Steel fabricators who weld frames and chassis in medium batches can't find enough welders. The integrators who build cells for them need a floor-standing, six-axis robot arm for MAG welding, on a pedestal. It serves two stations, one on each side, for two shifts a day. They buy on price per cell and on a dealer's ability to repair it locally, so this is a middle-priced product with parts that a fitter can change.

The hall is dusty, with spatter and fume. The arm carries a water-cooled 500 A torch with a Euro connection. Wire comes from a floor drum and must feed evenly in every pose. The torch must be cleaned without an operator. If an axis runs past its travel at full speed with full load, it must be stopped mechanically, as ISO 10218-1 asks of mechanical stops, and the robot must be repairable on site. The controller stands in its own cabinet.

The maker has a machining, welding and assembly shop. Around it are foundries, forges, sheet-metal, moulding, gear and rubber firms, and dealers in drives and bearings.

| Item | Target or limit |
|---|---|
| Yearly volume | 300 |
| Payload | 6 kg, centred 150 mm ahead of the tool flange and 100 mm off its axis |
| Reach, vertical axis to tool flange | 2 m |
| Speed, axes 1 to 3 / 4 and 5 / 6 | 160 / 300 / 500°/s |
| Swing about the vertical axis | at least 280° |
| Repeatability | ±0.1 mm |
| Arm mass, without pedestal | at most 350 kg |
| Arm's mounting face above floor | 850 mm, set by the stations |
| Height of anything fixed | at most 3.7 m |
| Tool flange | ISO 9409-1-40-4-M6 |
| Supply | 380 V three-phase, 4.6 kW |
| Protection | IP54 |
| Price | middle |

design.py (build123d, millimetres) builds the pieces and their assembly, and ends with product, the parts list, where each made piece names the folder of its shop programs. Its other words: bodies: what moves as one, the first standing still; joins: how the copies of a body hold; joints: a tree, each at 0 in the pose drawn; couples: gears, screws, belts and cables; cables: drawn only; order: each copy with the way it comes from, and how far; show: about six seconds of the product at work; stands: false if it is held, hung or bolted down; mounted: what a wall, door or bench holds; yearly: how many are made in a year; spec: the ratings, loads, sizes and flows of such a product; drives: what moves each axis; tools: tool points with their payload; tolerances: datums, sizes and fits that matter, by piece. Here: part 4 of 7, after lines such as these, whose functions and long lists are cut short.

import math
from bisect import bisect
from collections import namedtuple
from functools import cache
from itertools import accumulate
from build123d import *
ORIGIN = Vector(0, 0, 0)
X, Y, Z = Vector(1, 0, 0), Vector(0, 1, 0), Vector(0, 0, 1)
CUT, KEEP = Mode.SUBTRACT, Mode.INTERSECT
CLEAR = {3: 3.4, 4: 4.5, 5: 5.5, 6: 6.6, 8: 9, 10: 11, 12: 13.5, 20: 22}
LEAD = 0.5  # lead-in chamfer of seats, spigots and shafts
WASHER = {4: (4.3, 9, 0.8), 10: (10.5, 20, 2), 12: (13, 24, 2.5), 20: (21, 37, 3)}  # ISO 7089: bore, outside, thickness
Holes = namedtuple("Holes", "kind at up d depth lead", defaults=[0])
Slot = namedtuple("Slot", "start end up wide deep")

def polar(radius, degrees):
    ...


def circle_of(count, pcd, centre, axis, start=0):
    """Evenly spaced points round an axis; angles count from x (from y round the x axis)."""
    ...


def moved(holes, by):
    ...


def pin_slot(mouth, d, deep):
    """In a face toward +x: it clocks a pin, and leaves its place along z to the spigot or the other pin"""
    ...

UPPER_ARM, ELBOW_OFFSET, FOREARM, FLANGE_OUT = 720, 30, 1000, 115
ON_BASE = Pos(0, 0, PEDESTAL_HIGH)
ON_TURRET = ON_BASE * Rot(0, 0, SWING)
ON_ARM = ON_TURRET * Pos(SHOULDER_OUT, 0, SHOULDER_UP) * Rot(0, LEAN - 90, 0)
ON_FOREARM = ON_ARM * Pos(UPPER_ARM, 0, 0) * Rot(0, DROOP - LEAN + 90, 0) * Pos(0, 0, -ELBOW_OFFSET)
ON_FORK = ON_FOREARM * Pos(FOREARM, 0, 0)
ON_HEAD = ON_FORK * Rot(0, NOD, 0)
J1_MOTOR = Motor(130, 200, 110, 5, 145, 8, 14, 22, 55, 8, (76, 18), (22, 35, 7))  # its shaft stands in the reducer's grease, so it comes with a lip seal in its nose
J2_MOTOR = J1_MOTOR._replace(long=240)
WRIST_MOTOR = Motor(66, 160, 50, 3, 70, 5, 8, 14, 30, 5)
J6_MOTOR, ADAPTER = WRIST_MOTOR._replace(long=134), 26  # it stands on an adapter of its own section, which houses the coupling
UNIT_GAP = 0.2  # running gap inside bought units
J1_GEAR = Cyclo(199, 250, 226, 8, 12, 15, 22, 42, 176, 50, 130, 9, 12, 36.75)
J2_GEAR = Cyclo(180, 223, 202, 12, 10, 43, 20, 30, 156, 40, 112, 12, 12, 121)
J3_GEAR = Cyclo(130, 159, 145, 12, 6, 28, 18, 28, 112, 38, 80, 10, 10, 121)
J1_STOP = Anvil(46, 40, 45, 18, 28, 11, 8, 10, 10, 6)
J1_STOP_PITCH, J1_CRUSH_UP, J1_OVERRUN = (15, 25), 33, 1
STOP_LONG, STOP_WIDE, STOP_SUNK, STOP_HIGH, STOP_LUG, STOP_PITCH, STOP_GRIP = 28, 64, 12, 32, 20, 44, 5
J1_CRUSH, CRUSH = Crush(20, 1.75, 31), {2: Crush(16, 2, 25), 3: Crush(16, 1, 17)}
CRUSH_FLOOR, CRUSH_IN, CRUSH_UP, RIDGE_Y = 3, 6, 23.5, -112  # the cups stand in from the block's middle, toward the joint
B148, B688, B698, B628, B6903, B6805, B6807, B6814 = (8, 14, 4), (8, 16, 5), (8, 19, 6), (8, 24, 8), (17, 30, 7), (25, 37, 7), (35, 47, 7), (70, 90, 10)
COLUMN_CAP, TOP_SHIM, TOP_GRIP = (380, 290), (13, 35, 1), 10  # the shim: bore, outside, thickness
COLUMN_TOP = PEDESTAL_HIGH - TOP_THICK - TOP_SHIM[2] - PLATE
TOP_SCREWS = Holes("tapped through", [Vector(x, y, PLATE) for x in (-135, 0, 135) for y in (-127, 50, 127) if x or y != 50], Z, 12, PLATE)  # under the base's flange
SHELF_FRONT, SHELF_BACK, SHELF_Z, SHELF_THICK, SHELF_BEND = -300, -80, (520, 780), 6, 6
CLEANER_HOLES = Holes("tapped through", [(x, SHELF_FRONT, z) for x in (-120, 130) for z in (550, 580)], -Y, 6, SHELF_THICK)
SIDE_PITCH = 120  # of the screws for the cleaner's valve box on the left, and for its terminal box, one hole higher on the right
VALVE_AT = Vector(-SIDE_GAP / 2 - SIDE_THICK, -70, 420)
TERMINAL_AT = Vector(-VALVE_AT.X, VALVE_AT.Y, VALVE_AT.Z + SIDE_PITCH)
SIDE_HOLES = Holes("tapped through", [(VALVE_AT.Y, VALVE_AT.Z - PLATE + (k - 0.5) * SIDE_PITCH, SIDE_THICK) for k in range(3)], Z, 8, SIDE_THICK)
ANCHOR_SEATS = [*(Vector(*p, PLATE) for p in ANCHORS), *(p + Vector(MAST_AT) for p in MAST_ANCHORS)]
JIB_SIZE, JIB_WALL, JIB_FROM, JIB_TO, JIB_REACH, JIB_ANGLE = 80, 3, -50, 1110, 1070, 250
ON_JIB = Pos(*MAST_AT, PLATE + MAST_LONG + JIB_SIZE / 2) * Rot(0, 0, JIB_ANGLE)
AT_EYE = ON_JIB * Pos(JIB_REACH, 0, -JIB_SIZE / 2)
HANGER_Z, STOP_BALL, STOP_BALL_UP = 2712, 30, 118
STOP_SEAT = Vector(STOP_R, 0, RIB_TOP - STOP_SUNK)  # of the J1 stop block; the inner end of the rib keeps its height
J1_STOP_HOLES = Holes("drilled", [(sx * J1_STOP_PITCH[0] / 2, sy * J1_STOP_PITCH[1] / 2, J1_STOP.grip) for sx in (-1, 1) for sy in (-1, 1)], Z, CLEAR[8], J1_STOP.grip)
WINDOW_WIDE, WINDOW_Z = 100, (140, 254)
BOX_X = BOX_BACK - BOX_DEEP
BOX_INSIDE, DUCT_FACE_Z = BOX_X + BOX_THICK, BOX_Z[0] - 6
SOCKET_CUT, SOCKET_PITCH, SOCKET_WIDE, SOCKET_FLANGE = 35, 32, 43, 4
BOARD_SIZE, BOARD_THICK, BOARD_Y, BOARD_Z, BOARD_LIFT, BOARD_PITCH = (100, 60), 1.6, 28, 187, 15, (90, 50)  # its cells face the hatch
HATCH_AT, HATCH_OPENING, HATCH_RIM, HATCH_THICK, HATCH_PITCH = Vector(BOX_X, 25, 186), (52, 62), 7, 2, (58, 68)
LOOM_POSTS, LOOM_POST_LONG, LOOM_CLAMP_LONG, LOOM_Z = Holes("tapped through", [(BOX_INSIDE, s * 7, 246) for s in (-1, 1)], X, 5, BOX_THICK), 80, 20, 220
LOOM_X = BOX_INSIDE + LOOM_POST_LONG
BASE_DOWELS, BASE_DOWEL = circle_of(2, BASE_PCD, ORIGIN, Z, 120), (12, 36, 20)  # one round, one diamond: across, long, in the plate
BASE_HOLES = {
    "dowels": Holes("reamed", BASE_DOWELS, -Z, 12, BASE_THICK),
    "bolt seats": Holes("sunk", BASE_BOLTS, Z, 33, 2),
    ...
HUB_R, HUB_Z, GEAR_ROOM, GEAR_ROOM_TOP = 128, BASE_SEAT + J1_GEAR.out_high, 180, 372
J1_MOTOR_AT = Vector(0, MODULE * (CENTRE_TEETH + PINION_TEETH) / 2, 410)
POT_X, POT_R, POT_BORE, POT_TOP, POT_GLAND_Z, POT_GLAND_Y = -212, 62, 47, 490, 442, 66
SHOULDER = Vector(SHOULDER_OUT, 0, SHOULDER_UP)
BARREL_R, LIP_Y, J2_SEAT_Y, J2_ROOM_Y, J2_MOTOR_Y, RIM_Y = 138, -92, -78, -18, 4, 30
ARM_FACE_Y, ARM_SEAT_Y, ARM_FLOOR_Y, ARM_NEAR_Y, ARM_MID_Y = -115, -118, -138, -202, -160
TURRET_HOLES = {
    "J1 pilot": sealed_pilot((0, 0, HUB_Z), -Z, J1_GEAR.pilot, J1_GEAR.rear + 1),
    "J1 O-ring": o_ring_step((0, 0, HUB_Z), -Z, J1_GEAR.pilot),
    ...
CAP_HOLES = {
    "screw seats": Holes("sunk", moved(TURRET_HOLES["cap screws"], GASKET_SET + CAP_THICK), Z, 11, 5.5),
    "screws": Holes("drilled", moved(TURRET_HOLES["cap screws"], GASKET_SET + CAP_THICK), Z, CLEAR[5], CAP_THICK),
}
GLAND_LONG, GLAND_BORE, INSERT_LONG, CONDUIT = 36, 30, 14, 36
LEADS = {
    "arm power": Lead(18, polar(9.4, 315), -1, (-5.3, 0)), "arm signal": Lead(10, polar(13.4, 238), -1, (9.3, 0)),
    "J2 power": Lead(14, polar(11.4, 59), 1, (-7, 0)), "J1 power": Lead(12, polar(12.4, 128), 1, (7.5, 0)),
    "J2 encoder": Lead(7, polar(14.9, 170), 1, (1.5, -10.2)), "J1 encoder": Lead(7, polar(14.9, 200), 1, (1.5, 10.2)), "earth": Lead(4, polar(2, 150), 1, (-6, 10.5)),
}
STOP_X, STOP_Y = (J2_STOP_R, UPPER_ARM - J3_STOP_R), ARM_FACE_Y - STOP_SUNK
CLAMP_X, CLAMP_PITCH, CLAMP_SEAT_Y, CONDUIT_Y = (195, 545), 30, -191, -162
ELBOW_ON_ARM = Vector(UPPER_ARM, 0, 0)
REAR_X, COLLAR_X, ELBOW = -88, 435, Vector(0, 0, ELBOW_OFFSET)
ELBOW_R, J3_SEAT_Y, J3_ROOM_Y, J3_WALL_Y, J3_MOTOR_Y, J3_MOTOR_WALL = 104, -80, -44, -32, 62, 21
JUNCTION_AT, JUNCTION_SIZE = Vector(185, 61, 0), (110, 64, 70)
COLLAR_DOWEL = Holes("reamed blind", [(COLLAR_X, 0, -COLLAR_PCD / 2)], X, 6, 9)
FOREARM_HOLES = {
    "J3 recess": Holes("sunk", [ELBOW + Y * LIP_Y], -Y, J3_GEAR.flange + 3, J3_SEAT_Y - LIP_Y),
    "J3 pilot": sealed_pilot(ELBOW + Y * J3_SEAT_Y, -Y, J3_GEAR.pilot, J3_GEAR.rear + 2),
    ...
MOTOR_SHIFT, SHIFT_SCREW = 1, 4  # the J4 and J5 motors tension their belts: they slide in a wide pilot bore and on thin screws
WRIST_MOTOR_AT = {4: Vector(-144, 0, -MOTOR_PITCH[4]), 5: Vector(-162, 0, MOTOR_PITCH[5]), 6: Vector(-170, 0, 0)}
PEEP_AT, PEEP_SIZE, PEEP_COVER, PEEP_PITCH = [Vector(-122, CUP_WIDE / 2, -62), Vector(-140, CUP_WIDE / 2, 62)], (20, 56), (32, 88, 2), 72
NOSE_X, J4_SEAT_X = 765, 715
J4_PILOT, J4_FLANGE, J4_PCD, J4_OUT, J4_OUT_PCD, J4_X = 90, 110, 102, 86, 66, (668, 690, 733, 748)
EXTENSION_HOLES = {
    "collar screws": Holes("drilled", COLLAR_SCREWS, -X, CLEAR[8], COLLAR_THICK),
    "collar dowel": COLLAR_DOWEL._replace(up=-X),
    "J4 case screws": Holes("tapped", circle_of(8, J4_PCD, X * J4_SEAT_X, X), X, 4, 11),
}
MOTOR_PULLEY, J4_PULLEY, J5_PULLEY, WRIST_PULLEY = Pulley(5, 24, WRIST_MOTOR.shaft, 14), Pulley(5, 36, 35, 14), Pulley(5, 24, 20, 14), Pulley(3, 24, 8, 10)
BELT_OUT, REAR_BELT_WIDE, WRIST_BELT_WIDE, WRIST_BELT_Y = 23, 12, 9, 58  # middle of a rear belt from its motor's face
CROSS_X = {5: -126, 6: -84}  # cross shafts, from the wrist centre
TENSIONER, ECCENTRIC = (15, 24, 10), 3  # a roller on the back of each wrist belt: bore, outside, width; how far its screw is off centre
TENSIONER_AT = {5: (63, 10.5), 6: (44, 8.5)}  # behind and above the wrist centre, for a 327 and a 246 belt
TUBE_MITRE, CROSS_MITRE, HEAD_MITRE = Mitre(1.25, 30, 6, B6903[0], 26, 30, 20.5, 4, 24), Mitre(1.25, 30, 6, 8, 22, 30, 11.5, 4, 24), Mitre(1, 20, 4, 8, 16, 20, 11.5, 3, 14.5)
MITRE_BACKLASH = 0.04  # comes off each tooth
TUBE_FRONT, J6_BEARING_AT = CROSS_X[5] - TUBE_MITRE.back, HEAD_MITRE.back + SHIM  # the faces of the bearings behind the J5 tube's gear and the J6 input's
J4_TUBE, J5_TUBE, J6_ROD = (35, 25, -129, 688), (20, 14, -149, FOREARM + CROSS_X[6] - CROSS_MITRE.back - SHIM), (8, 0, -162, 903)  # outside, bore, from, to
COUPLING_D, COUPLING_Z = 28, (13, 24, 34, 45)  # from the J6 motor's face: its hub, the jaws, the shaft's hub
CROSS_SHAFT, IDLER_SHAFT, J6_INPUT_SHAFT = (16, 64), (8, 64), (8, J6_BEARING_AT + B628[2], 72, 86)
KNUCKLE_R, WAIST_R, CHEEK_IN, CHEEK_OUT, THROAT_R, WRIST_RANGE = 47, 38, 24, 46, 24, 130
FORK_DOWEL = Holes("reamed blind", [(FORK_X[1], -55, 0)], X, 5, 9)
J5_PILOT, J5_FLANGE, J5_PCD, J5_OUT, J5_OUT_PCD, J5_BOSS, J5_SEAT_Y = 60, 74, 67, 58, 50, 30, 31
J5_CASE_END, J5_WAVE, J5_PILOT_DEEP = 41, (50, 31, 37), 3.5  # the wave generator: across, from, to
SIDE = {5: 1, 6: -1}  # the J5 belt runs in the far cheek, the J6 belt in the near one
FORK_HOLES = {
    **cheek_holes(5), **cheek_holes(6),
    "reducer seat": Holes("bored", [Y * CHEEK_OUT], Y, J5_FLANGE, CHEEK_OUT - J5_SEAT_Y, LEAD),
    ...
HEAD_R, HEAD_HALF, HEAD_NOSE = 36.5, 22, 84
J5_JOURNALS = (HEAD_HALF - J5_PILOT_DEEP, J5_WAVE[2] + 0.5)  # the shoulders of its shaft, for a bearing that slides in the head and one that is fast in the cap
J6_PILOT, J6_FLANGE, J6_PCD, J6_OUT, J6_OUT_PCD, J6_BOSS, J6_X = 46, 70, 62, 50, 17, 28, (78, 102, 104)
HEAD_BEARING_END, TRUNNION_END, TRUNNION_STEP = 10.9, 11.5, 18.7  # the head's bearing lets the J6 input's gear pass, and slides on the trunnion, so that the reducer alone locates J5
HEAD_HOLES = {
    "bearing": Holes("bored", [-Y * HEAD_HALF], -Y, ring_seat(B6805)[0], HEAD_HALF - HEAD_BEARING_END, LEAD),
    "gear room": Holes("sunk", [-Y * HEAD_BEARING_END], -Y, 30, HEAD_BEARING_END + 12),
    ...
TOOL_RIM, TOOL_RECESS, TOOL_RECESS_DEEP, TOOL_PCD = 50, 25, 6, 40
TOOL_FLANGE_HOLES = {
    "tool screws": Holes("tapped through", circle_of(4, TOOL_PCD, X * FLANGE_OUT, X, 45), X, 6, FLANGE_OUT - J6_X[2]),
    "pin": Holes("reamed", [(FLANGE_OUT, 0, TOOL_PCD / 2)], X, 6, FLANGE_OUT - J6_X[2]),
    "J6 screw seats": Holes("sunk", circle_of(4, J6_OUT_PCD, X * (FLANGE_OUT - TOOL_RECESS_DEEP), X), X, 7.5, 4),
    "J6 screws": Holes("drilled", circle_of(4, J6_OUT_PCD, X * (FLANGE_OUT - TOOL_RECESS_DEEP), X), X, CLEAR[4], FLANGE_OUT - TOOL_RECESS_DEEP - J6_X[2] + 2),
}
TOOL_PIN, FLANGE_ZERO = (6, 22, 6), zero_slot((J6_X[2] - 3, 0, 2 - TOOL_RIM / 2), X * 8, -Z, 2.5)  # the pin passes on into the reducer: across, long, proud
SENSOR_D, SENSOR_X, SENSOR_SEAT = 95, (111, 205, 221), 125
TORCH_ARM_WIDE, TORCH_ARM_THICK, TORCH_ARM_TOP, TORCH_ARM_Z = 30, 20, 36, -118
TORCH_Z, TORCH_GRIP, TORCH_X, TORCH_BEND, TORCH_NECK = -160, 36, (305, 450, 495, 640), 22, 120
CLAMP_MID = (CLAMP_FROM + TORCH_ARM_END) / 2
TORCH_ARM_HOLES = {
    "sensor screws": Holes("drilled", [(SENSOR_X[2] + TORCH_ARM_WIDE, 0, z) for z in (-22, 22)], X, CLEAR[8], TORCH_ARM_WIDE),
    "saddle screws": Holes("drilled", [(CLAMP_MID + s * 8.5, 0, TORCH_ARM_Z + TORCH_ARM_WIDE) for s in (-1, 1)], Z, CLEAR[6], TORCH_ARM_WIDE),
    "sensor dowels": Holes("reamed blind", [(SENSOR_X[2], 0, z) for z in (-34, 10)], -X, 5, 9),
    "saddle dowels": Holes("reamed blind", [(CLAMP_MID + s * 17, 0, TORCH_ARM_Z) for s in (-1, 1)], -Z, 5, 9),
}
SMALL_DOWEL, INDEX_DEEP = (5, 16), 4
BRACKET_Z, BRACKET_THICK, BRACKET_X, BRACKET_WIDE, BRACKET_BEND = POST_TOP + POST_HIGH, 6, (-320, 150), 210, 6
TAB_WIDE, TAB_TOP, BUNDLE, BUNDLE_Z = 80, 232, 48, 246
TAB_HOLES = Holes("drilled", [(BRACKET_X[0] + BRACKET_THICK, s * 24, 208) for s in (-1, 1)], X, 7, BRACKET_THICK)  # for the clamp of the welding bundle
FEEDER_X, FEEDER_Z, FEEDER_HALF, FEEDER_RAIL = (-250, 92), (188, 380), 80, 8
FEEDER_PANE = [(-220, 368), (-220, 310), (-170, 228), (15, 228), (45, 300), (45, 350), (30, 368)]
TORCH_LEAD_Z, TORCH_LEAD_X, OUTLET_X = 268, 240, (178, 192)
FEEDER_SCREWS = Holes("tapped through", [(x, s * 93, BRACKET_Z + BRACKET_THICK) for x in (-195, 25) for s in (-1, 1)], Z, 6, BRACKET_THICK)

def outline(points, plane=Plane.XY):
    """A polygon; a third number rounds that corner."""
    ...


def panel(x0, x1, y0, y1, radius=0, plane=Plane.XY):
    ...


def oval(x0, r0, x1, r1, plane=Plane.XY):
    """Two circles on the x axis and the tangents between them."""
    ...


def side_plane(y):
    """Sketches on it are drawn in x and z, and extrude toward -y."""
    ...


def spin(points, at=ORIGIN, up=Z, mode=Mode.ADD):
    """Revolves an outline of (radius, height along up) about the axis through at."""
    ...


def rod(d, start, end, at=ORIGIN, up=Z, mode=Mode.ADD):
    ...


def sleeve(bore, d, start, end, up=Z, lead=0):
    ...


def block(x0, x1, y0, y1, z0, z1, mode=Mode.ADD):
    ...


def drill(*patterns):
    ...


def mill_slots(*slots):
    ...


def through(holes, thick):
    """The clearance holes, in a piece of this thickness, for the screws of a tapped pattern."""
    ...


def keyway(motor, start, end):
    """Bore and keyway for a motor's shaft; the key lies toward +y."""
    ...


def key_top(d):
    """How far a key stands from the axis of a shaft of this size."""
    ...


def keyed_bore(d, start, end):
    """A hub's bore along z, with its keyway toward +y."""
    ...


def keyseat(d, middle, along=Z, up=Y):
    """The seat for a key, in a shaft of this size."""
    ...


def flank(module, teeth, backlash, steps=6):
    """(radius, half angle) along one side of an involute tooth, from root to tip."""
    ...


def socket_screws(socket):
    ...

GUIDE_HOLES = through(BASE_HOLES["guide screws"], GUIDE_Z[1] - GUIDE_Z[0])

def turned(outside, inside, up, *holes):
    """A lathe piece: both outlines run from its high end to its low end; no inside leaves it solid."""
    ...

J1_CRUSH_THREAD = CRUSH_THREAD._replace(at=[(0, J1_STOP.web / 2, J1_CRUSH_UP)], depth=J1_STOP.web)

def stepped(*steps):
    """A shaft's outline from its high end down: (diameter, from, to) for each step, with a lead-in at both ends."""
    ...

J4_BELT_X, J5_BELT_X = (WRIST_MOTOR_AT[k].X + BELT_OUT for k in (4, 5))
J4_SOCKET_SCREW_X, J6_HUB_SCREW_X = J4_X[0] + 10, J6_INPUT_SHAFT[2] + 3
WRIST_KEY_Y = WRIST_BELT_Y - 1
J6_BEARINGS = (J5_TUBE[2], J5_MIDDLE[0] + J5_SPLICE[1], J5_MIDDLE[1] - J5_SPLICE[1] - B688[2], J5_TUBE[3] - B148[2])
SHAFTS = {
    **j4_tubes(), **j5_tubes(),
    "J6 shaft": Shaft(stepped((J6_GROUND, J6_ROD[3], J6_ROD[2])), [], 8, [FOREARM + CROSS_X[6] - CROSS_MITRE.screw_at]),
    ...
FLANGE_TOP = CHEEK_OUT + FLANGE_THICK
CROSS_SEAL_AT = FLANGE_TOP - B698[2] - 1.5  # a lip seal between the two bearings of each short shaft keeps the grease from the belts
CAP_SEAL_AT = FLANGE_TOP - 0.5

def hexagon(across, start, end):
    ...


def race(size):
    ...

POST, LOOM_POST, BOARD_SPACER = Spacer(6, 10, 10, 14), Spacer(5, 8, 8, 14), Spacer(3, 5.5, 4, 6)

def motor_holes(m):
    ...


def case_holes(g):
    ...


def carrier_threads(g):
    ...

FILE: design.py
def revolved(points, up, *holes):
    with BuildPart() as piece:
        spin(points, up=up)
        drill(*holes)
    return piece.part


J4_OUT_THREADS = Holes("tapped through", circle_of(6, J4_OUT_PCD, X * J4_X[3], X), X, 5, 12)
J4_SOCKET_SCREW = Holes("tapped through", [(0, 24, J4_SOCKET_SCREW_X)], Y, 5, 5.5)
J5_OUT_THREADS = Holes("tapped through", circle_of(4, J5_OUT_PCD, Y * HEAD_HALF, Y, 45), -Y, 5, 8)
J6_OUT_THREADS = Holes("tapped through", circle_of(4, J6_OUT_PCD, X * (J6_X[2] - 2), X), X, 4, 9)
J6_HUB_SCREW = Holes("tapped through", [(0, 9, J6_HUB_SCREW_X)], Y, 3, 4.5)
J6_PIN_SLOT = pin_slot((J6_X[2], 0, TOOL_PCD / 2), TOOL_PIN[0], 6)


def make_j4_case():
    g = UNIT_GAP
    return revolved([(19.1, J4_X[1] + 1), (J4_PILOT / 2, J4_X[1] + 1), (J4_PILOT / 2, J4_SEAT_X), (J4_FLANGE / 2, J4_SEAT_X), (J4_FLANGE / 2, J4_X[2]), (37.1, J4_X[2]), (37.1, 724), (40.1, 724),
                     (40.1, 716 - g), (33 + g, 716 - g), (33 + g, 698 - g), (19.1, 698 - g)], X, through(EXTENSION_HOLES["J4 case screws"], J4_X[2] - J4_SEAT_X))


def make_j4_output():
    g = UNIT_GAP
    return revolved([(19.1, 716), (40, 716), (40, 724 - g), (37, 724 - g), (37, J4_X[2] + g), (J4_OUT / 2, J4_X[2] + g), (J4_OUT / 2, J4_X[3]), (19.1, J4_X[3])], X, J4_OUT_THREADS)


def make_j4_wave_generator():
    """It runs in the unit's own bearings, and holds the J4 tube."""
    with BuildPart() as piece:
        spin([(14.5, J4_X[0]), (24, J4_X[0]), (24, J4_X[1]), (19, J4_X[1]), (19, 698), (33, 698), (33, 715.5), (19, 715.5), (19, J4_X[3] - 2), (14.5, J4_X[3] - 2)])
        keyed_bore(J4_TUBE[0], J4_X[0], J4_TUBE[3])
        drill(J4_SOCKET_SCREW)
    return piece.part


def make_j5_case():
    g, r, bore = UNIT_GAP, J5_FLANGE / 2, J5_WAVE[0] / 2 + UNIT_GAP
    return revolved([(bore, J5_CASE_END), (bore, 39 + g), (30.1, 39 + g), (30.1, 34 - g), (27.6, 34 - g), (27.6, J5_SEAT_Y), (r - LEAD, J5_SEAT_Y), (r, J5_SEAT_Y + LEAD), (r, J5_CASE_END)],
                    Y, through(FORK_HOLES["reducer screws"], J5_CASE_END - J5_SEAT_Y))


def make_j5_output():
    """It is hollow, for the shaft of the wave generator."""
    top, bore = J5_SEAT_Y - UNIT_GAP, J5_WAVE[0] / 2 + UNIT_GAP
    return revolved([(6.5, HEAD_HALF - 3), (J5_BOSS / 2, HEAD_HALF - 3), (J5_BOSS / 2, HEAD_HALF), (J5_OUT / 2, HEAD_HALF), (J5_OUT / 2, top), (27.5, top), (27.5, 34), (30, 34), (30, 39),
                     (bore, 39), (bore, top), (6.5, top)], Y, J5_OUT_THREADS)


def make_j5_wave_generator():
    low, high = J5_JOURNALS
    with BuildPart() as piece:
        add(turned(stepped((8, CROSS_SHAFT[1], high + B698[2] + 0.5), (8.005, high + B698[2], high), (10.5, high, low), (8.005, low, low - B688[2])), [], Z))  # k5 journals
        rod(*J5_WAVE)
        mill_slots(keyseat(8, WRIST_KEY_Y))
    return piece.part


def make_j6_case():
    g, pilot = UNIT_GAP, J6_PILOT / 2
    return revolved([(9.05, J6_X[0]), (pilot - LEAD, J6_X[0]), (pilot, J6_X[0] + LEAD), (pilot, HEAD_NOSE), (J6_FLANGE / 2, HEAD_NOSE), (J6_FLANGE / 2, J6_X[1]), (J6_OUT / 2 + 0.1, J6_X[1]), (J6_OUT / 2 + 0.1, 97 + g),
                     (27.1, 97 + g), (27.1, 93 - g), (21 + g, 93 - g), (21 + g, 86 - g), (9.05, 86 - g)], X, through(HEAD_HOLES["J6 screws"], J6_X[1] - HEAD_NOSE))


def make_j6_output():
    with BuildPart() as output:
        add(revolved([(0, 93), (27, 93), (27, 97), (J6_OUT / 2, 97), (J6_OUT / 2, J6_X[2]), (J6_BOSS / 2, J6_X[2]), (J6_BOSS / 2, J6_X[2] - 2), (0, J6_X[2] - 2)], X, J6_OUT_THREADS))
        mill_slots(J6_PIN_SLOT)
    return output.part


def make_j6_wave_generator():
    with BuildPart() as piece:
        rod(18, J6_INPUT_SHAFT[2], 86)
        rod(42, 86, 93 - UNIT_GAP)
        keyed_bore(8, J6_INPUT_SHAFT[2], 93)
        drill(J6_HUB_SCREW)
    return piece.part


# ---------------------------------------------------------------- pulleys, belts, mitre gears and the coupling


def tip_radius(p):
    return p.pitch * p.teeth / (2 * math.pi) - {5: 0.57, 3: 0.38}[p.pitch]


def toothed(p, middle):
    """The toothed rim of an HTD pulley, with a groove on +y."""
    with BuildSketch(Plane.XY.offset(middle - p.wide / 2)) as sketch:
        Circle(tip_radius(p))
        with PolarLocations(tip_radius(p) - 0.11 * p.pitch, p.teeth, 90):
            Circle(0.31 * p.pitch, mode=CUT)
    extrude(sketch.sketch, p.wide)


PULLEY_SCREWS = {
    "Motor pulley": Holes("tapped through", [(0, -tip_radius(MOTOR_PULLEY), BELT_OUT)], -Y, 5, 12),
    "J4 pulley": Holes("tapped through", [(0, tip_radius(J4_PULLEY), J4_BELT_X + 1)], Y, 5, 9.5),
    "J5 pulley": Holes("tapped through", [(0, tip_radius(J5_PULLEY), J5_BELT_X + 2)], Y, 4, 8),
    "Wrist pulley": Holes("tapped through", [(0, tip_radius(WRIST_PULLEY), WRIST_KEY_Y)], Y, 3, 6.5),
}


def flange(p, middle, side):
    """Each pulley has one flange, so that its belt slides on from the other side; the other pulley or the tensioner guides that edge."""
    rod(2 * tip_radius(p) + 0.5 * p.pitch + 3, middle + side * p.wide / 2, middle + side * (p.wide / 2 + 1))


def make_motor_pulley():
    with BuildPart() as pulley:
        toothed(MOTOR_PULLEY, BELT_OUT)
        flange(MOTOR_PULLEY, BELT_OUT, -1)
        rod(28, 10, BELT_OUT)
        keyway(WRIST_MOTOR, 0, 60)
        drill(PULLEY_SCREWS["Motor pulley"])
    return pulley.part


def keyed_pulley(name, p, middle, side, boss=None):
    """boss: its diameter, and where it ends on the inner ring of a bearing."""
    with BuildPart() as pulley:
        toothed(p, middle)
        flange(p, middle, side)
        if boss:
            rod(boss[0], middle, boss[1])
        keyed_bore(p.bore, middle - 50, middle + 50)
        drill(PULLEY_SCREWS[name])
    return pulley.part


def make_j4_pulley():
    with BuildPart() as pulley:
        add(keyed_pulley("J4 pulley", J4_PULLEY, J4_BELT_X, 1, (46, REAR_X - 2)))
        sleeve(J4_PULLEY.bore, race(B6807), REAR_X - 2, REAR_X)
        keyed_bore(J4_PULLEY.bore, REAR_X - 2, REAR_X)
    return pulley.part


BELT_BACK = 0.35


@cache
def belt(first, second, span, wide):
    """It runs from the origin along +x."""
    thick = BELT_BACK * first.pitch
    with BuildPart() as loop:
        extrude(oval(0, tip_radius(first) + thick, span, tip_radius(second) + thick), wide / 2, both=True)
        extrude(oval(0, tip_radius(first), span, tip_radius(second)), wide / 2, both=True, mode=CUT)
    return loop.part


def dented_oval(r, span, roller, roller_r):
    """Round two wheels on the x axis, and under a roller that presses on the upper run."""
    ends = []
    for x, side in ((0, 1), (span, -1)):
        to_roller = roller - X * x
        out = to_roller.normalized().rotate(Axis.Z, side * math.degrees(math.acos((r + roller_r) / to_roller.length)))
        ends.append((X * x + out * r, roller - out * roller_r))
    (left, left_in), (right, right_in) = ends
    with BuildSketch() as sketch:
        with BuildLine():
            ThreePointArc(left, (-r, 0), (0, -r))
            Line((0, -r), (span, -r))
            ThreePointArc((span, -r), (span + r, 0), right)
            Line(right, right_in)
            ThreePointArc(right_in, roller - Y * roller_r, left_in)
            Line(left_in, left)
        make_face()
    return sketch.sketch


def wrist_belt(k):
    r, thick, roller = tip_radius(WRIST_PULLEY), BELT_BACK * WRIST_PULLEY.pitch, Vector(TENSIONER_AT[k])
    with BuildPart() as loop:
        extrude(dented_oval(r + thick, -CROSS_X[k], roller, TENSIONER[1] / 2), WRIST_BELT_WIDE / 2, both=True)
        extrude(dented_oval(r, -CROSS_X[k], roller, TENSIONER[1] / 2 + thick), WRIST_BELT_WIDE / 2, both=True, mode=CUT)
    return loop.part


ROLLER_Z = WRIST_BELT_Y - CHEEK_OUT - TENSIONER[2] / 2  # above the cheek
ECCENTRIC_GRIP = ROLLER_Z + TENSIONER[2] - 3


def make_tensioner_eccentric():
    race_r, top, screw = TENSIONER[0] / 2 - UNIT_GAP, ROLLER_Z + TENSIONER[2], Vector(-ECCENTRIC, 0, 0)
    with BuildPart() as eccentric:
        rod(2 * race_r, ROLLER_Z, top)
        rod(10, 0, ROLLER_Z - UNIT_GAP, screw)
        rod(8, 0, ROLLER_Z, screw)
        drill(Holes("sunk", [screw + Z * top], Z, 6.2, top - ECCENTRIC_GRIP), Holes("drilled", [screw + Z * top], Z, CLEAR[3], top))
    return eccentric.part


def make_tensioner_roller():
    bore, d, wide = TENSIONER
    with BuildPart() as roller:
        sleeve(bore, d, ROLLER_Z, ROLLER_Z + wide)
        sleeve(bore, d + 3, ROLLER_Z + wide, ROLLER_Z + wide + 1)
    return roller.part


def mitre_screw(g):
    return Holes("tapped through", [(0, g.hub / 2, g.screw_at)], Y, g.screw, g.hub / 2 - key_top(g.bore) + 0.5)


@cache
def mitre_gear(g):
    """The apex of its pitch cone is the origin, and a tooth lies on +x."""
    pitch, slant = g.module * g.teeth / 2, math.sqrt(0.5)
    small = 1 - g.face * slant / pitch
    on_back = lambda out, k=1: (k * (pitch + out * slant), k * (pitch - out * slant))  # out: from the pitch circle along the back cone
    heel, toe = on_back(-1.25 * g.module - 1.2), on_back(-1.25 * g.module - 0.8, small)
    virtual = g.teeth / slant
    side = flank(g.module, virtual, MITRE_BACKLASH, 3)
    side.append((side[-1][0] + 0.3, side[-1][1] * 0.7))
    gap = [(r - pitch / slant, (math.pi / virtual - a) * r) for r, a in side]
    gap = [(out, -wide) for out, wide in gap] + gap[::-1]
    with BuildPart() as tool:
        loft([Face(Wire.make_polygon([(on_back(out, k)[0], k * wide, on_back(out, k)[1]) for out, wide in gap])) for k in (0.85 * small, 1.08)], ruled=True)
    with BuildPart() as gear:
        spin([(g.bore / 2, toe[1]), toe, on_back(g.module, small), on_back(g.module), heel, (g.hub / 2, heel[1]), (g.hub / 2, g.back - 1), (g.boss / 2, g.back - 1), (g.boss / 2, g.back), (g.bore / 2, g.back)])
        with PolarLocations(0, g.teeth, 180 / g.teeth):
            add(tool.part, mode=CUT)
        keyed_bore(g.bore, 0, g.back)
        drill(mitre_screw(g))
    return gear.part


COUPLING_SCREW = Holes("drilled", [(3, 8.5, sum(COUPLING_Z[2:]) / 2)], X, CLEAR[4], 3)
COUPLING_THREAD = Holes("tapped through", moved(COUPLING_SCREW, -3.5), X, 4, 12)
COUPLING_SET_SCREW = Holes("tapped through", [(0, -COUPLING_D / 2, sum(COUPLING_Z[:2]) / 2)], -Y, 4, 7.5)
JAW_ANGLE, JAW_BORE = 50, 19


def jaws(angles, wide, start, end):
    """Sectors of the ring between the two hubs of the coupling."""
    for angle in angles:
        out = Vector(polar(1, angle - wide / 2))
        revolve(panel(JAW_BORE / 2, COUPLING_D / 2, start, end, plane=Plane(ORIGIN, x_dir=out, z_dir=out.cross(Z))), Axis.Z, wide)


def make_motor_hub():
    start, face, other, _ = COUPLING_Z
    with BuildPart() as hub:
        rod(COUPLING_D, start, face)
        jaws((90, 270), JAW_ANGLE, face, other - 1)
        keyway(J6_MOTOR, start, face)
        drill(COUPLING_SET_SCREW)
    return hub.part


def make_spider():
    _, start, end, _ = COUPLING_Z
    with BuildPart() as spider:
        jaws((45, 135, 225, 315), 90 - JAW_ANGLE, start, end)
        sleeve(JAW_BORE - 2, JAW_BORE, end - 3, end)
    return spider.part


def make_shaft_hub():
    """It is slit, and clamps the J6 shaft."""
    _, other, face, end = COUPLING_Z
    with BuildPart() as hub:
        sleeve(J6_ROD[0], COUPLING_D, face, end)
        jaws((0, 180), JAW_ANGLE, other + 1, face)
        block(-0.5, 0.5, 0, COUPLING_D, face, end, CUT)
        drill(COUPLING_SCREW, COUPLING_THREAD, Holes("sunk", moved(COUPLING_SCREW, 12), X, 7.5, 12))
    return hub.part


# ---------------------------------------------------------------- electrical fittings
CLAMP_THREADS = Holes("tapped through", [(0, CLAMP_SEAT_Y, s * CLAMP_PITCH / 2) for s in (-1, 1)], -Y, 5, 13)
LOOM_CLAMP_HOLES = through(LOOM_POSTS._replace(at=moved(LOOM_POSTS, LOOM_POST_LONG)), LOOM_CLAMP_LONG)
SOCKET_IN = BOX_X + 16


def make_socket(socket):
    """A heavy rectangular connector: bulkhead housing on its own gasket, keyed insert and locking lever."""
    face = Plane.YZ.offset(BOX_X)
    around = lambda wide, long, radius, plane=face: panel(socket.y - wide / 2, socket.y + wide / 2, socket.z - long / 2, socket.z + long / 2, radius, plane)
    with BuildPart() as housing:
        extrude(around(SOCKET_WIDE, socket.flange, 3), -SOCKET_FLANGE)
        extrude(around(SOCKET_WIDE - 2, socket.cut + 4, 6), -29)
        extrude(around(SOCKET_CUT - 2, socket.cut - 2, 4), SOCKET_IN - BOX_X)
        extrude(around(SOCKET_CUT - 2, socket.cut - 4, 4, face.offset(-29)), 14, mode=CUT)
        block(BOX_X - 27, BOX_X - 14, socket.y + 12, socket.y + 18, socket.z + socket.cut / 2 - 15, socket.z + socket.cut / 2)
        block(BOX_X - 40, BOX_X - 14, socket.y - 24, socket.y - 20, socket.z - socket.cut / 3, socket.z + socket.cut / 3)
        drill(through(socket_screws(socket), SOCKET_FLANGE))
    return housing.part


def make_loom_clamp():
    """It grips the leads in the duct, so that J1's twist never reaches the sockets."""
    with BuildPart() as clamp:
        extrude(panel(-24, 24, LOOM_Z - 25, WINDOW_Z[1] - 2, 3, Plane.YZ.offset(LOOM_X)), LOOM_CLAMP_LONG)
        rod(CONDUIT + 1, LOOM_X, LOOM_X + LOOM_CLAMP_LONG, Z * LOOM_Z, X, CUT)
        drill(LOOM_CLAMP_HOLES)
    return clamp.part


LUG_LONG, LUG_UP = 20, 3.5


def make_earth_lug():
    with BuildPart() as lug:
        rod(12, 0, 1)
        block(0, 12, -2.5, 2.5, 0, 1)
        rod(6, 11, LUG_LONG, Z * LUG_UP, X)
        rod(6.4, 0, 1, mode=CUT)
    return lug.part


def gland_insert(side):
    """Split rubber, which the gland's nut closes on each lead."""
    with BuildPart() as insert:
        rod(GLAND_BORE, GLAND_LONG - INSERT_LONG, GLAND_LONG)
        for lead in LEADS.values():
            if lead.side == side:
                rod(lead.d, 0, GLAND_LONG, (*lead.in_gland, 0), mode=CUT)
    return insert.part


def make_gland():
    with BuildPart() as gland:
        hexagon(46, 0, 8)
        spin([(0, -14), (18, -14), (18, 0), (21, 8), (24, 10), (24, GLAND_LONG - 4), (21, GLAND_LONG), (0, GLAND_LONG)])
        rod(GLAND_BORE, -14, GLAND_LONG, mode=CUT)
    return gland.part


def make_conduit_clamp():
    with BuildPart() as clamp:
        extrude(panel(CLAMP_SEAT_Y, CONDUIT_Y + 20.5, -22, 22, 3, Plane.YZ), 10, both=True)
        rod(CONDUIT + 1, -10, 10, Y * CONDUIT_Y, X, CUT)
        drill(CLAMP_THREADS)
    return clamp.part


BUNDLE_CLAMP_THREADS = Holes("tapped through", moved(TAB_HOLES, -BRACKET_THICK), X, 6, 12)


def make_bundle_clamp():
    with BuildPart() as clamp:
        extrude(panel(-34, 34, BUNDLE_Z - 48, BUNDLE_Z + 32, 8, Plane.YZ.offset(BRACKET_X[0])), -20)
        rod(BUNDLE + 1, BRACKET_X[0] - 20, BRACKET_X[0], Z * BUNDLE_Z, X, CUT)
        drill(BUNDLE_CLAMP_THREADS)
    return clamp.part


JUNCTION_INLET = JUNCTION_AT + Vector(0, JUNCTION_SIZE[1] / 2, JUNCTION_SIZE[2] / 2 + 20)


def make_junction_box():
    long, deep, high = JUNCTION_SIZE
    screws = FOREARM_HOLES["junction screws"]
    with BuildPart() as box:
        extrude(panel(JUNCTION_AT.X - long / 2, JUNCTION_AT.X + long / 2, -high / 2, high / 2, 8, side_plane(JUNCTION_AT.Y)), -deep)
        fillet(box.edges().group_by(Axis.Y)[-1], 4)
        rod(46, 0, -21, JUNCTION_INLET)
        drill(through(screws, deep), Holes("sunk", moved(screws, deep), Y, 12, deep - 6))
    return box.part


# ---------------------------------------------------------------- welding gear
FEEDER_FOOT = BRACKET_Z + BRACKET_THICK
FEEDER_ROLLS = [(x, z) for x in (-125, -45) for z in (TORCH_LEAD_Z - 19, TORCH_LEAD_Z + 19)]
FEEDER_FLOOR_Y = -30


def make_feeder_case():
    (x0, x1), (z0, z1) = FEEDER_X, FEEDER_Z
    with BuildPart() as case:
        extrude(outline([(x0, z1, 8), (x0, z0 + 34, 10), (x0 + 26, z0, 10), (x1 - 26, z0, 10), (x1, z0 + 34, 10), (x1, z1, 8)], side_plane(FEEDER_HALF)), 2 * FEEDER_HALF, dir=-Y)
        chamfer(case.edges().group_by(Axis.Y)[0] + case.edges().group_by(Axis.Y)[-1], 4)
        extrude(outline([(*p, 12) for p in FEEDER_PANE], side_plane(-FEEDER_HALF)), FEEDER_HALF + FEEDER_FLOOR_Y, dir=Y, mode=CUT)
        for x in (-160, 10):  # door hinges
            block(x - 22, x + 22, -FEEDER_HALF + 4, -FEEDER_HALF + 26, z1 - 1, z1 + 7)
            rod(14, x - 22, x + 22, (0, -FEEDER_HALF + 11, z1 + 7), X)
        add([make_feeder_fittings(), make_feeder_drive(), make_feeder_window()], mode=CUT)
    return case.part


def make_feeder_window():
    with BuildPart() as window:
        extrude(offset(outline([(*p, 12) for p in FEEDER_PANE], side_plane(2 - FEEDER_HALF)), 3, mode=Mode.PRIVATE), 3, dir=Y)
    return window.part


def make_feeder_drive():
    """The four-roll drive plate behind the window, with its two pressure arms and the wire guide."""
    y = FEEDER_FLOOR_Y
    with BuildPart() as drive:
        extrude(outline([(-205, 360), (-205, 312), (-160, 236), (8, 236), (34, 302), (34, 345), (22, 360)], side_plane(y)), 8, dir=-Y)
        for x, z in FEEDER_ROLLS:
            rod(37, y - 26, y, (x, 0, z + 10), Y)
            rod(14, y - 34, y, (x, 0, z + 10), Y)
        for x in (-180, 5):
            rod(20, 300, 356, (x, y - 17, 0))
        block(-170, -5, y - 24, y, 322, 338)
        rod(30, y, y + 6, (-85, 0, TORCH_LEAD_Z), Y)
        block(-135, -35, y + 6, y + 18, 236, 330)  # its gear case
        add(make_feeder_fittings(), mode=CUT)
    return drive.part


@cache
def make_feeder_fittings():
    """The black parts: foot rails, door catches, inlets and outlets, on a chassis that runs through the case."""
    with BuildPart() as fittings:
        for x in (-195, 25):
            for s in (-1, 1):
                block(x - 28, x + 28, s * 36, s * 102, FEEDER_FOOT, FEEDER_FOOT + FEEDER_RAIL)
            block(x - 28, x + 28, -70, 70, FEEDER_FOOT + FEEDER_RAIL, FEEDER_Z[0] + 5)
        block(-215, 55, -10, 10, FEEDER_FOOT + 12, 360)
        for d, start, end, z in ((18, -312, 0, 352), (40, -282, 0, BUNDLE_Z), (18, 0, 165, 332), (44, 0, OUTLET_X[0], TORCH_LEAD_Z), (36, *OUTLET_X, TORCH_LEAD_Z), (12, 0, 125, 222)):
            rod(d, start, end, Z * z, X)
        for x in (-205, 50):
            rod(26, -FEEDER_HALF - 8, 0, (x, 0, 226), Y)
        drill(through(FEEDER_SCREWS, FEEDER_RAIL))
    return fittings.part


def make_torch_plug():
    """Euro central adapter, with its union nut."""
    return revolved([(0, OUTLET_X[1] + 2), (18, OUTLET_X[1] + 2), (18, OUTLET_X[0]), (24, OUTLET_X[0]), (24, TORCH_LEAD_X - 8), (16, TORCH_LEAD_X), (0, TORCH_LEAD_X)], X)


SENSOR_THREADS = Holes("tapped through", moved(TORCH_ARM_HOLES["sensor screws"], -TORCH_ARM_WIDE), X, 8, SENSOR_X[2] - SENSOR_X[1])
SENSOR_WAYS = Holes("sunk", moved(TOOL_FLANGE_HOLES["tool screws"], SENSOR_X[2] - FLANGE_OUT), X, 11, SENSOR_X[2] - SENSOR_SEAT)


def make_collision_sensor():
    r, (rear, front, _) = SENSOR_D / 2, SENSOR_X
    return revolved([(0, FLANGE_OUT), (TOOL_RIM / 2, FLANGE_OUT), (TOOL_RIM / 2, rear), (r - 12, rear), (r, rear + 24, 10), (r, front - 22), (r - 3, front - 20), (r - 3, front - 16), (r, front - 14), (r, front, 4), (0, front)], X,
                    SENSOR_WAYS, through(TOOL_FLANGE_HOLES["tool screws"], SENSOR_SEAT - FLANGE_OUT), TOOL_FLANGE_HOLES["pin"]._replace(up=-X, d=6.1, depth=8))


def make_sensor_face():
    pins = TORCH_ARM_HOLES["sensor dowels"]
    with BuildPart() as face:
        add(revolved([(0, SENSOR_X[1]), (42, SENSOR_X[1]), (42, SENSOR_X[2], 3), (0, SENSOR_X[2])], X, SENSOR_WAYS, SENSOR_THREADS, pins._replace(kind="reamed", at=pins.at[:1], up=X)))
        mill_slots(pin_slot(pins.at[1], pins.d, pins.depth))
    return face.part


def make_torch_handle():
    start, grip, end, _ = TORCH_X
    floor = Vector(CLAMP_MID, 0, TORCH_GRIP / 2 - INDEX_DEEP - 1)
    with BuildPart() as handle:
        spin([(0, start), (16, start), (21, start + 40, 60), (22, grip), (TORCH_GRIP / 2, grip), (TORCH_GRIP / 2, end), (22, end), (22, end + 14, 3), (0, end + 14)], up=X)
        mill_slots(Slot(floor - X * 2, floor + X * 2, Z, SMALL_DOWEL[0], 6))  # it sets the swan neck's roll
    return handle.part


TORCH_WAY = Vector(polar(1, TORCH_BEND)[0], 0, polar(1, TORCH_BEND)[1])
TORCH_KNEE = X * TORCH_X[3]


def make_torch_neck():
    with BuildPart() as neck:
        with BuildLine() as path:
            FilletPolyline(X * (TORCH_X[2] + 14), TORCH_KNEE, TORCH_KNEE + TORCH_WAY * (TORCH_NECK - 70), radius=100)
        with BuildSketch(Plane.YZ.offset(TORCH_X[2] + 14)):
            Circle(9)
        sweep(path=path.line)
    return neck.part


def make_gas_nozzle():
    start, end = TORCH_NECK - 70, TORCH_NECK
    with BuildPart() as nozzle:
        spin([(0, start), (12.5, start), (12.5, end - 24), (9.5, end), (8, end), (8, end - 20), (3, end - 20), (3, end - 2), (0.6, end - 2), (0.6, end + 12), (0, end + 12)], TORCH_KNEE, TORCH_WAY)
    return nozzle.part


CLEANER_BACK = SHELF_FRONT - 6


def cleaner_block(x0, x1, z0, z1, deep, radius=6):
    extrude(panel(x0, x1, CLEANER_BACK - deep, CLEANER_BACK, radius, Plane.XY.offset(z0)), z1 - z0)


def make_cleaner_frame():
    """Back plate, wire cutter, nozzle clamp and the chute for the wire ends."""
    with BuildPart() as frame:
        block(-190, 142, CLEANER_BACK, SHELF_FRONT, 490, 800)
        cleaner_block(-82, -4, 700, 862, 62)
        cleaner_block(-66, -14, 606, 700, 46)
        rod(58, CLEANER_BACK - 92, CLEANER_BACK - 60, (-40, 0, 735), Y)
        rod(36, 500, 606, (-40, CLEANER_BACK - 22, 0))
        mouth, spout = panel(-158, -6, CLEANER_BACK - 100, SHELF_FRONT, 8, Plane.XY.offset(495)), panel(-119, -33, CLEANER_BACK - 74, CLEANER_BACK - 14, 8, Plane.XY.offset(337))
        loft([mouth, spout], ruled=True)
        extrude(panel(-150, -62, CLEANER_BACK - 92, CLEANER_BACK - 6, 6, Plane.XY.offset(495)), -35, mode=CUT)
        drill(through(CLEANER_HOLES, SHELF_FRONT - CLEANER_BACK))
    return frame.part


def make_nozzle_reamer():
    with BuildPart() as reamer:
        cleaner_block(2, 116, 452, 868, 94, 10)
        chamfer(reamer.edges().group_by(Axis.Z)[-1], 8)
        rod(30, CLEANER_BACK - 100, CLEANER_BACK - 70, (58, 0, 820), Y, CUT)
        rod(34, 845, 870, (58, CLEANER_BACK - 45, 0), mode=CUT)
        rod(12, 840, 866, (58, CLEANER_BACK - 45, 0))
    return reamer.part


def make_sprayer():
    with BuildPart() as sprayer:
        cleaner_block(-188, -88, 602, 798, 74)
    return sprayer.part


def make_sprayer_cap():
    with BuildPart() as cap:
        cleaner_block(-194, -84, 798, 836, 78, 14)
        rod(40, 815, 836, (-139, CLEANER_BACK - 39, 0), mode=CUT)
    return cap.part


VALVE_SIZE, TERMINAL_SIZE = (88, 130, 180), (60, 110, 210)
VALVE_SCREWS, TERMINAL_SCREWS = (Holes("drilled", [at + out * size[0] + Z * s * SIDE_PITCH / 2 for s in (-1, 1)], out, CLEAR[SIDE_HOLES.d], size[0])
                                 for at, size, out in ((VALVE_AT, VALVE_SIZE, -X), (TERMINAL_AT, TERMINAL_SIZE, X)))


def make_valve_box():
    return side_box(VALVE_AT, VALVE_SIZE, VALVE_SCREWS)


def make_terminal_box():
    return side_box(TERMINAL_AT, TERMINAL_SIZE, TERMINAL_SCREWS)


def side_box(at, size, holes):
    deep, wide, high = size
    with BuildPart() as box:
        extrude(panel(at.Y - wide / 2, at.Y + wide / 2, at.Z - high / 2, at.Z + high / 2, 8, Plane.YZ.offset(at.X)), holes.up.X * deep)
        drill(holes, holes._replace(d=15, depth=deep - 8))
    return box.part


# ---------------------------------------------------------------- where the copies sit


def pointing(at, up, across=None):
    """A place whose z points along up, and its x along across."""
    return Plane(Vector(at), x_dir=across, z_dir=up).location


def spot(frame, at):
    return [round(v, 3) for v in (frame * Pos(Vector(at))).position]


def way(frame, along):
    return [round(v, 5) for v in (frame * Pos(Vector(along))).position - frame.position]


def over(frame, holes, lift=0):
    """A place on each hole's axis, lift above its mouth."""
    return [frame * pointing(p, holes.up) for p in moved(holes, lift)]


def on_tip(frame, holes, radius, long):
    """The place of a set screw in a hub, with its tip on the shaft or its key, this far from the axis."""
    p = Vector(holes.at[0])
    return frame * pointing(p + holes.up * (radius + long - p.dot(holes.up)), holes.up)


def half_tooth(g):
    return Rot(0, 0, 180 / g.teeth)


AT_J1_MOTOR = ON_TURRET * pointing(J1_MOTOR_AT, -Z, -X)
AT_J2_MOTOR = ON_TURRET * pointing(SHOULDER + Y * J2_MOTOR_Y, -Y, -X)
AT_J3_MOTOR = ON_FOREARM * pointing(ELBOW + Y * J3_MOTOR_Y, -Y, X)
AT_WRIST_MOTOR = {k: ON_FOREARM * pointing(at, X, Y) for k, at in WRIST_MOTOR_AT.items()}
AT_J6_MOTOR = AT_WRIST_MOTOR[6] * Pos(0, 0, -ADAPTER)
AT_J1_GEAR = ON_TURRET * pointing(Z * HUB_Z, -Z, X)

AT_J2_GEAR = ON_TURRET * pointing(SHOULDER + Y * J2_SEAT_Y, -Y, X)
AT_J2_CARRIER = ON_ARM * pointing(Y * J2_SEAT_Y, -Y, X)
AT_J3_GEAR = ON_FOREARM * pointing(ELBOW + Y * J3_SEAT_Y, -Y, X)
AT_J3_CARRIER = ON_ARM * pointing(ELBOW_ON_ARM + Y * J3_SEAT_Y, -Y, X)
AT_PINION = ON_TURRET * Pos(0, J1_MOTOR_AT.Y, 0) * Rot(0, 0, 90)
AT_CENTRE_GEAR = ON_TURRET * Rot(0, 0, 90)
AT_TUBE_MITRE = ON_FORK * pointing(X * CROSS_X[5], -X, Y)
AT_ROD_MITRE = ON_FORK * pointing(X * CROSS_X[6], -X, -Y)
AT_J4_TUBE = ON_FOREARM * pointing(ORIGIN, X, -Z)
AT_J5_TUBE = ON_FOREARM * pointing(ORIGIN, X, -Y)
AT_J6_ROD = ON_FOREARM * pointing(ORIGIN, X, Y)
AT_CARTRIDGE = {k: ON_FORK * pointing(X * CROSS_X[k], Y * SIDE[k], -X) for k in (5, 6)}
AT_CROSS = {k: AT_CARTRIDGE[k] * half_tooth(CROSS_MITRE) for k in (5, 6)}
AT_TRUNNION = ON_FORK * pointing(ORIGIN, -Y, X)
AT_IDLER = ON_HEAD * pointing(ORIGIN, -Y, X) * half_tooth(HEAD_MITRE)
AT_J6_INPUT = ON_HEAD * pointing(ORIGIN, X, -Y)
AT_J5_PULLEY = ON_FORK * pointing(ORIGIN, Y, X)
AT_TUBE_CARTRIDGE = ON_FORK * pointing(ORIGIN, X, Y)
AT_BOARD = ON_BASE * pointing((BOX_INSIDE + BOARD_LIFT + BOARD_THICK, BOARD_Y, BOARD_Z), -X, Z)
AT_HATCH = ON_BASE * pointing(HATCH_AT, -X, Y)
AT_GLAND = {side: ON_TURRET * pointing((POT_X, side * POT_GLAND_Y, POT_GLAND_Z), Y * side, X) for side in (-1, 1)}
AT_J1_STOP = ON_BASE * Pos(STOP_SEAT)
AT_J1_CRUSH = [AT_J1_STOP * pointing((0, s * J1_STOP.web / 2, J1_CRUSH_UP), Y * s) for s in (-1, 1)]
AT_STOP = {k: ON_ARM * pointing((x, STOP_Y, 0), Y, outward) for k, x, outward in zip(CRUSH, STOP_X, (X, -X))}
AT_CRUSH = {k: [at * pointing((-CRUSH_IN, s * STOP_LUG / 2, CRUSH_UP), Y * s) for s in (-1, 1)] for k, at in AT_STOP.items()}
AT_PEEP = [ON_FOREARM * pointing(p, Y, X) for p in PEEP_AT]
AT_JIB_CAP = [ON_JIB * pointing(X * x, out, Y) for x, out in ((JIB_FROM, -X), (JIB_TO, X))]
AT_BASE_DOWEL = [ON_BASE * pointing(p - Z * BASE_DOWEL[2], Z, p.normalized()) for p in BASE_DOWELS]
HANGER, HANGER_WAY = Vector(AT_EYE.position.X, AT_EYE.position.Y, HANGER_Z), Vector(0.3, -1, 0).normalized()
AT_TORCH = ON_HEAD * Pos(0, 0, TORCH_Z)
AT_TENSIONER = [ON_FORK * pointing((-x, SIDE[k] * CHEEK_OUT, z), Y * SIDE[k], X) for k, (x, z) in TENSIONER_AT.items()]
AT_CHEEK = {k: ON_FORK * pointing(Y * SIDE[k] * CHEEK_OUT, Y * SIDE[k], X) for k in (5, 6)}
EARTHS = {"base": (ON_BASE, BASE_HOLES["earth"], -Z), "turret": (ON_TURRET, TURRET_HOLES["earth"], -Z), "forearm": (ON_FOREARM, FOREARM_HOLES["earth"], X)}  # frame, hole, and the way the lug points
AT_EARTH = [frame * pointing(hole.at[0], hole.up, along) for frame, hole, along in EARTHS.values()]
WRIST_PULLEYS = [AT_CROSS[5], AT_J5_PULLEY, AT_CROSS[6], AT_IDLER]
CROSS_MITRES = [AT_CROSS[5], AT_CROSS[6], AT_ROD_MITRE]
B698_PLACES = [*[AT_CARTRIDGE[k] * Pos(0, 0, z) for k in (5, 6) for z in (CROSS_MITRE.back, FLANGE_TOP - B698[2])], *[AT_TRUNNION * Pos(0, 0, z) for z in (HEAD_MITRE.back, FLANGE_TOP - B698[2])],
               AT_J5_PULLEY * Pos(0, 0, J5_JOURNALS[1])]
CROSS_SEALS = [*[at * pointing(Z * CROSS_SEAL_AT, -Z) for at in (*AT_CARTRIDGE.values(), AT_TRUNNION)], AT_J5_PULLEY * pointing(Z * CAP_SEAL_AT, -Z)]
BEARINGS = {  # size, places
    "Centre bearing": (B6814, [ON_TURRET * Pos(0, 0, GEAR_ROOM_TOP)]),
    "J4 tube bearing": (B6807, [AT_J4_TUBE * Pos(0, 0, REAR_X)]),
    "J5 tube front bearing": (B6903, [AT_TUBE_CARTRIDGE * Pos(0, 0, TUBE_FRONT - B6903[2])]),
    "J6 shaft bearing": (B688, [AT_J5_TUBE * Pos(0, 0, x) for x in J6_BEARINGS[:-1]]),
    "J6 shaft front bearing": (B148, [AT_J5_TUBE * Pos(0, 0, J6_BEARINGS[-1])]),
    "J5 input bearing": (B688, [AT_J5_PULLEY * Pos(0, 0, J5_JOURNALS[0] - B688[2])]),
    "Cross bearing": (B698, B698_PLACES),
    "Head bearing": (B6805, [AT_TRUNNION * Pos(0, 0, HEAD_BEARING_END)]),
    "J6 input bearing": (B628, [AT_J6_INPUT * Pos(0, 0, J6_BEARING_AT)]),
}


def on_keyseats(frame, *names):
    return [frame * Pos(0, 0, middle) for name in names for middle in SHAFTS[name].keys]


PARALLEL_KEYS = {  # shaft, places
    "J4 tube key": (J4_TUBE[0], on_keyseats(AT_J4_TUBE, "J4 rear tube", "J4 front tube")),
    "J5 tube key": (J5_TUBE[0], [*on_keyseats(AT_J5_TUBE, "J5 rear tube"), *on_keyseats(AT_J5_TUBE * Pos(0, (TUBE_MITRE.bore - J5_TUBE[0]) / 2, 0), "J5 front tube")]),
    "Shaft key": (8, [*on_keyseats(AT_CROSS[5], "Cross shaft"), *on_keyseats(AT_CROSS[6], "Cross shaft"), *on_keyseats(AT_IDLER, "Idler shaft"), *on_keyseats(AT_J6_INPUT, "J6 input shaft"),
                      *on_keyseats(AT_J6_ROD, "J6 shaft"), AT_J5_PULLEY * Pos(0, 0, WRIST_KEY_Y)]),
}
DOWELS = {  # across, long, places
    "Base dowel": (*BASE_DOWEL[:2], AT_BASE_DOWEL[:1]),
    "Belt housing dowel": (6, 20, over(ON_FOREARM, FOREARM_HOLES["belt housing dowels"], -10)),
    "Collar dowel": (6, 16, over(ON_FOREARM, COLLAR_DOWEL, -8)),
    "Fork dowel": (*SMALL_DOWEL, over(ON_FORK, FORK_DOWEL, -8)),
    "Tool pin": (*TOOL_PIN[:2], over(ON_HEAD, TOOL_FLANGE_HOLES["pin"], TOOL_PIN[2] - TOOL_PIN[1])),
    "Torch arm dowel": (*SMALL_DOWEL, [p for name in ("sensor dowels", "saddle dowels") for p in over(ON_HEAD, TORCH_ARM_HOLES[name], -8.5)]),
    "Index pin": (*SMALL_DOWEL, [AT_TORCH * Pos(CLAMP_MID, 0, TORCH_GRIP / 2 - INDEX_DEEP)]),
}
WASHERS = {  # bore, outside and thickness; places
    "Anchor washer": (WASHER[20], [Pos(p) for p in ANCHOR_SEATS]),
    "Top shim": (TOP_SHIM, over(Pos(0, 0, COLUMN_TOP), TOP_SCREWS)),
    "J2 carrier washer": (WASHER[J2_GEAR.out_screw], over(AT_J2_CARRIER, carrier_threads(J2_GEAR), ARM_SEAT_Y - ARM_FLOOR_Y)),
    "J3 carrier washer": (WASHER[J3_GEAR.out_screw], over(AT_J3_CARRIER, carrier_threads(J3_GEAR), ARM_SEAT_Y - ARM_FLOOR_Y)),
    "Belt motor washer": (WASHER[SHIFT_SCREW], [p for k in (4, 5) for p in over(AT_WRIST_MOTOR[k], motor_holes(WRIST_MOTOR))]),
}


def on_washers(name):
    (_, _, thick), places = WASHERS[name]
    return [place * Pos(0, 0, thick) for place in places]


SCREWS = {  # thread, length, places; cap screws are class 12.9, and all screws are set with a thread lock that also seals
    "Top plate screw": (TOP_SCREWS.d, 30, [at * Pos(0, 0, TOP_GRIP) for at in on_washers("Top shim")]),
    "Base bolt": (20, 40, over(ON_BASE, BASE_HOLES["bolts"], -2)),
    "Harness tube screw": (5, 16, over(ON_BASE, GUIDE_HOLES)),
    "J1 carrier screw": (12, 40, over(ON_BASE, BASE_HOLES["carrier screw seats"], -BASE_HOLES["carrier screw seats"].depth)),
    "J1 stop screw": (8, 25, over(AT_J1_STOP, J1_STOP_HOLES)),
    "J1 cup screw": (J1_CRUSH_THREAD.d, 8, [at * Pos(0, 0, CRUSH_FLOOR) for at in AT_J1_CRUSH]),
    "Loom clamp screw": (LOOM_POST.d, 30, over(ON_BASE, LOOM_CLAMP_HOLES)),
    "Earth screw": (6, 10, [at * Pos(0, 0, 1) for at in AT_EARTH]),
    "J1 case screw": (12, 40, over(ON_TURRET, TURRET_HOLES["J1 case screws"], J1_GEAR.thick)),
    "Main motor screw": (8, 25, [*over(AT_J1_MOTOR, motor_holes(J1_MOTOR)), *over(AT_J2_MOTOR, motor_holes(J2_MOTOR))]),
    "J2 case screw": (10, 35, over(AT_J2_GEAR, case_holes(J2_GEAR))),
    "Pot cap screw": (5, 16, over(ON_TURRET, CAP_HOLES["screws"], -CAP_HOLES["screw seats"].depth)),
    "Zero bolt": (12, 12, over(ON_TURRET, TURRET_HOLES["zero bolt"])),
    "J2 carrier screw": (12, 40, on_washers("J2 carrier washer")),
    "J3 carrier screw": (10, 35, on_washers("J3 carrier washer")),
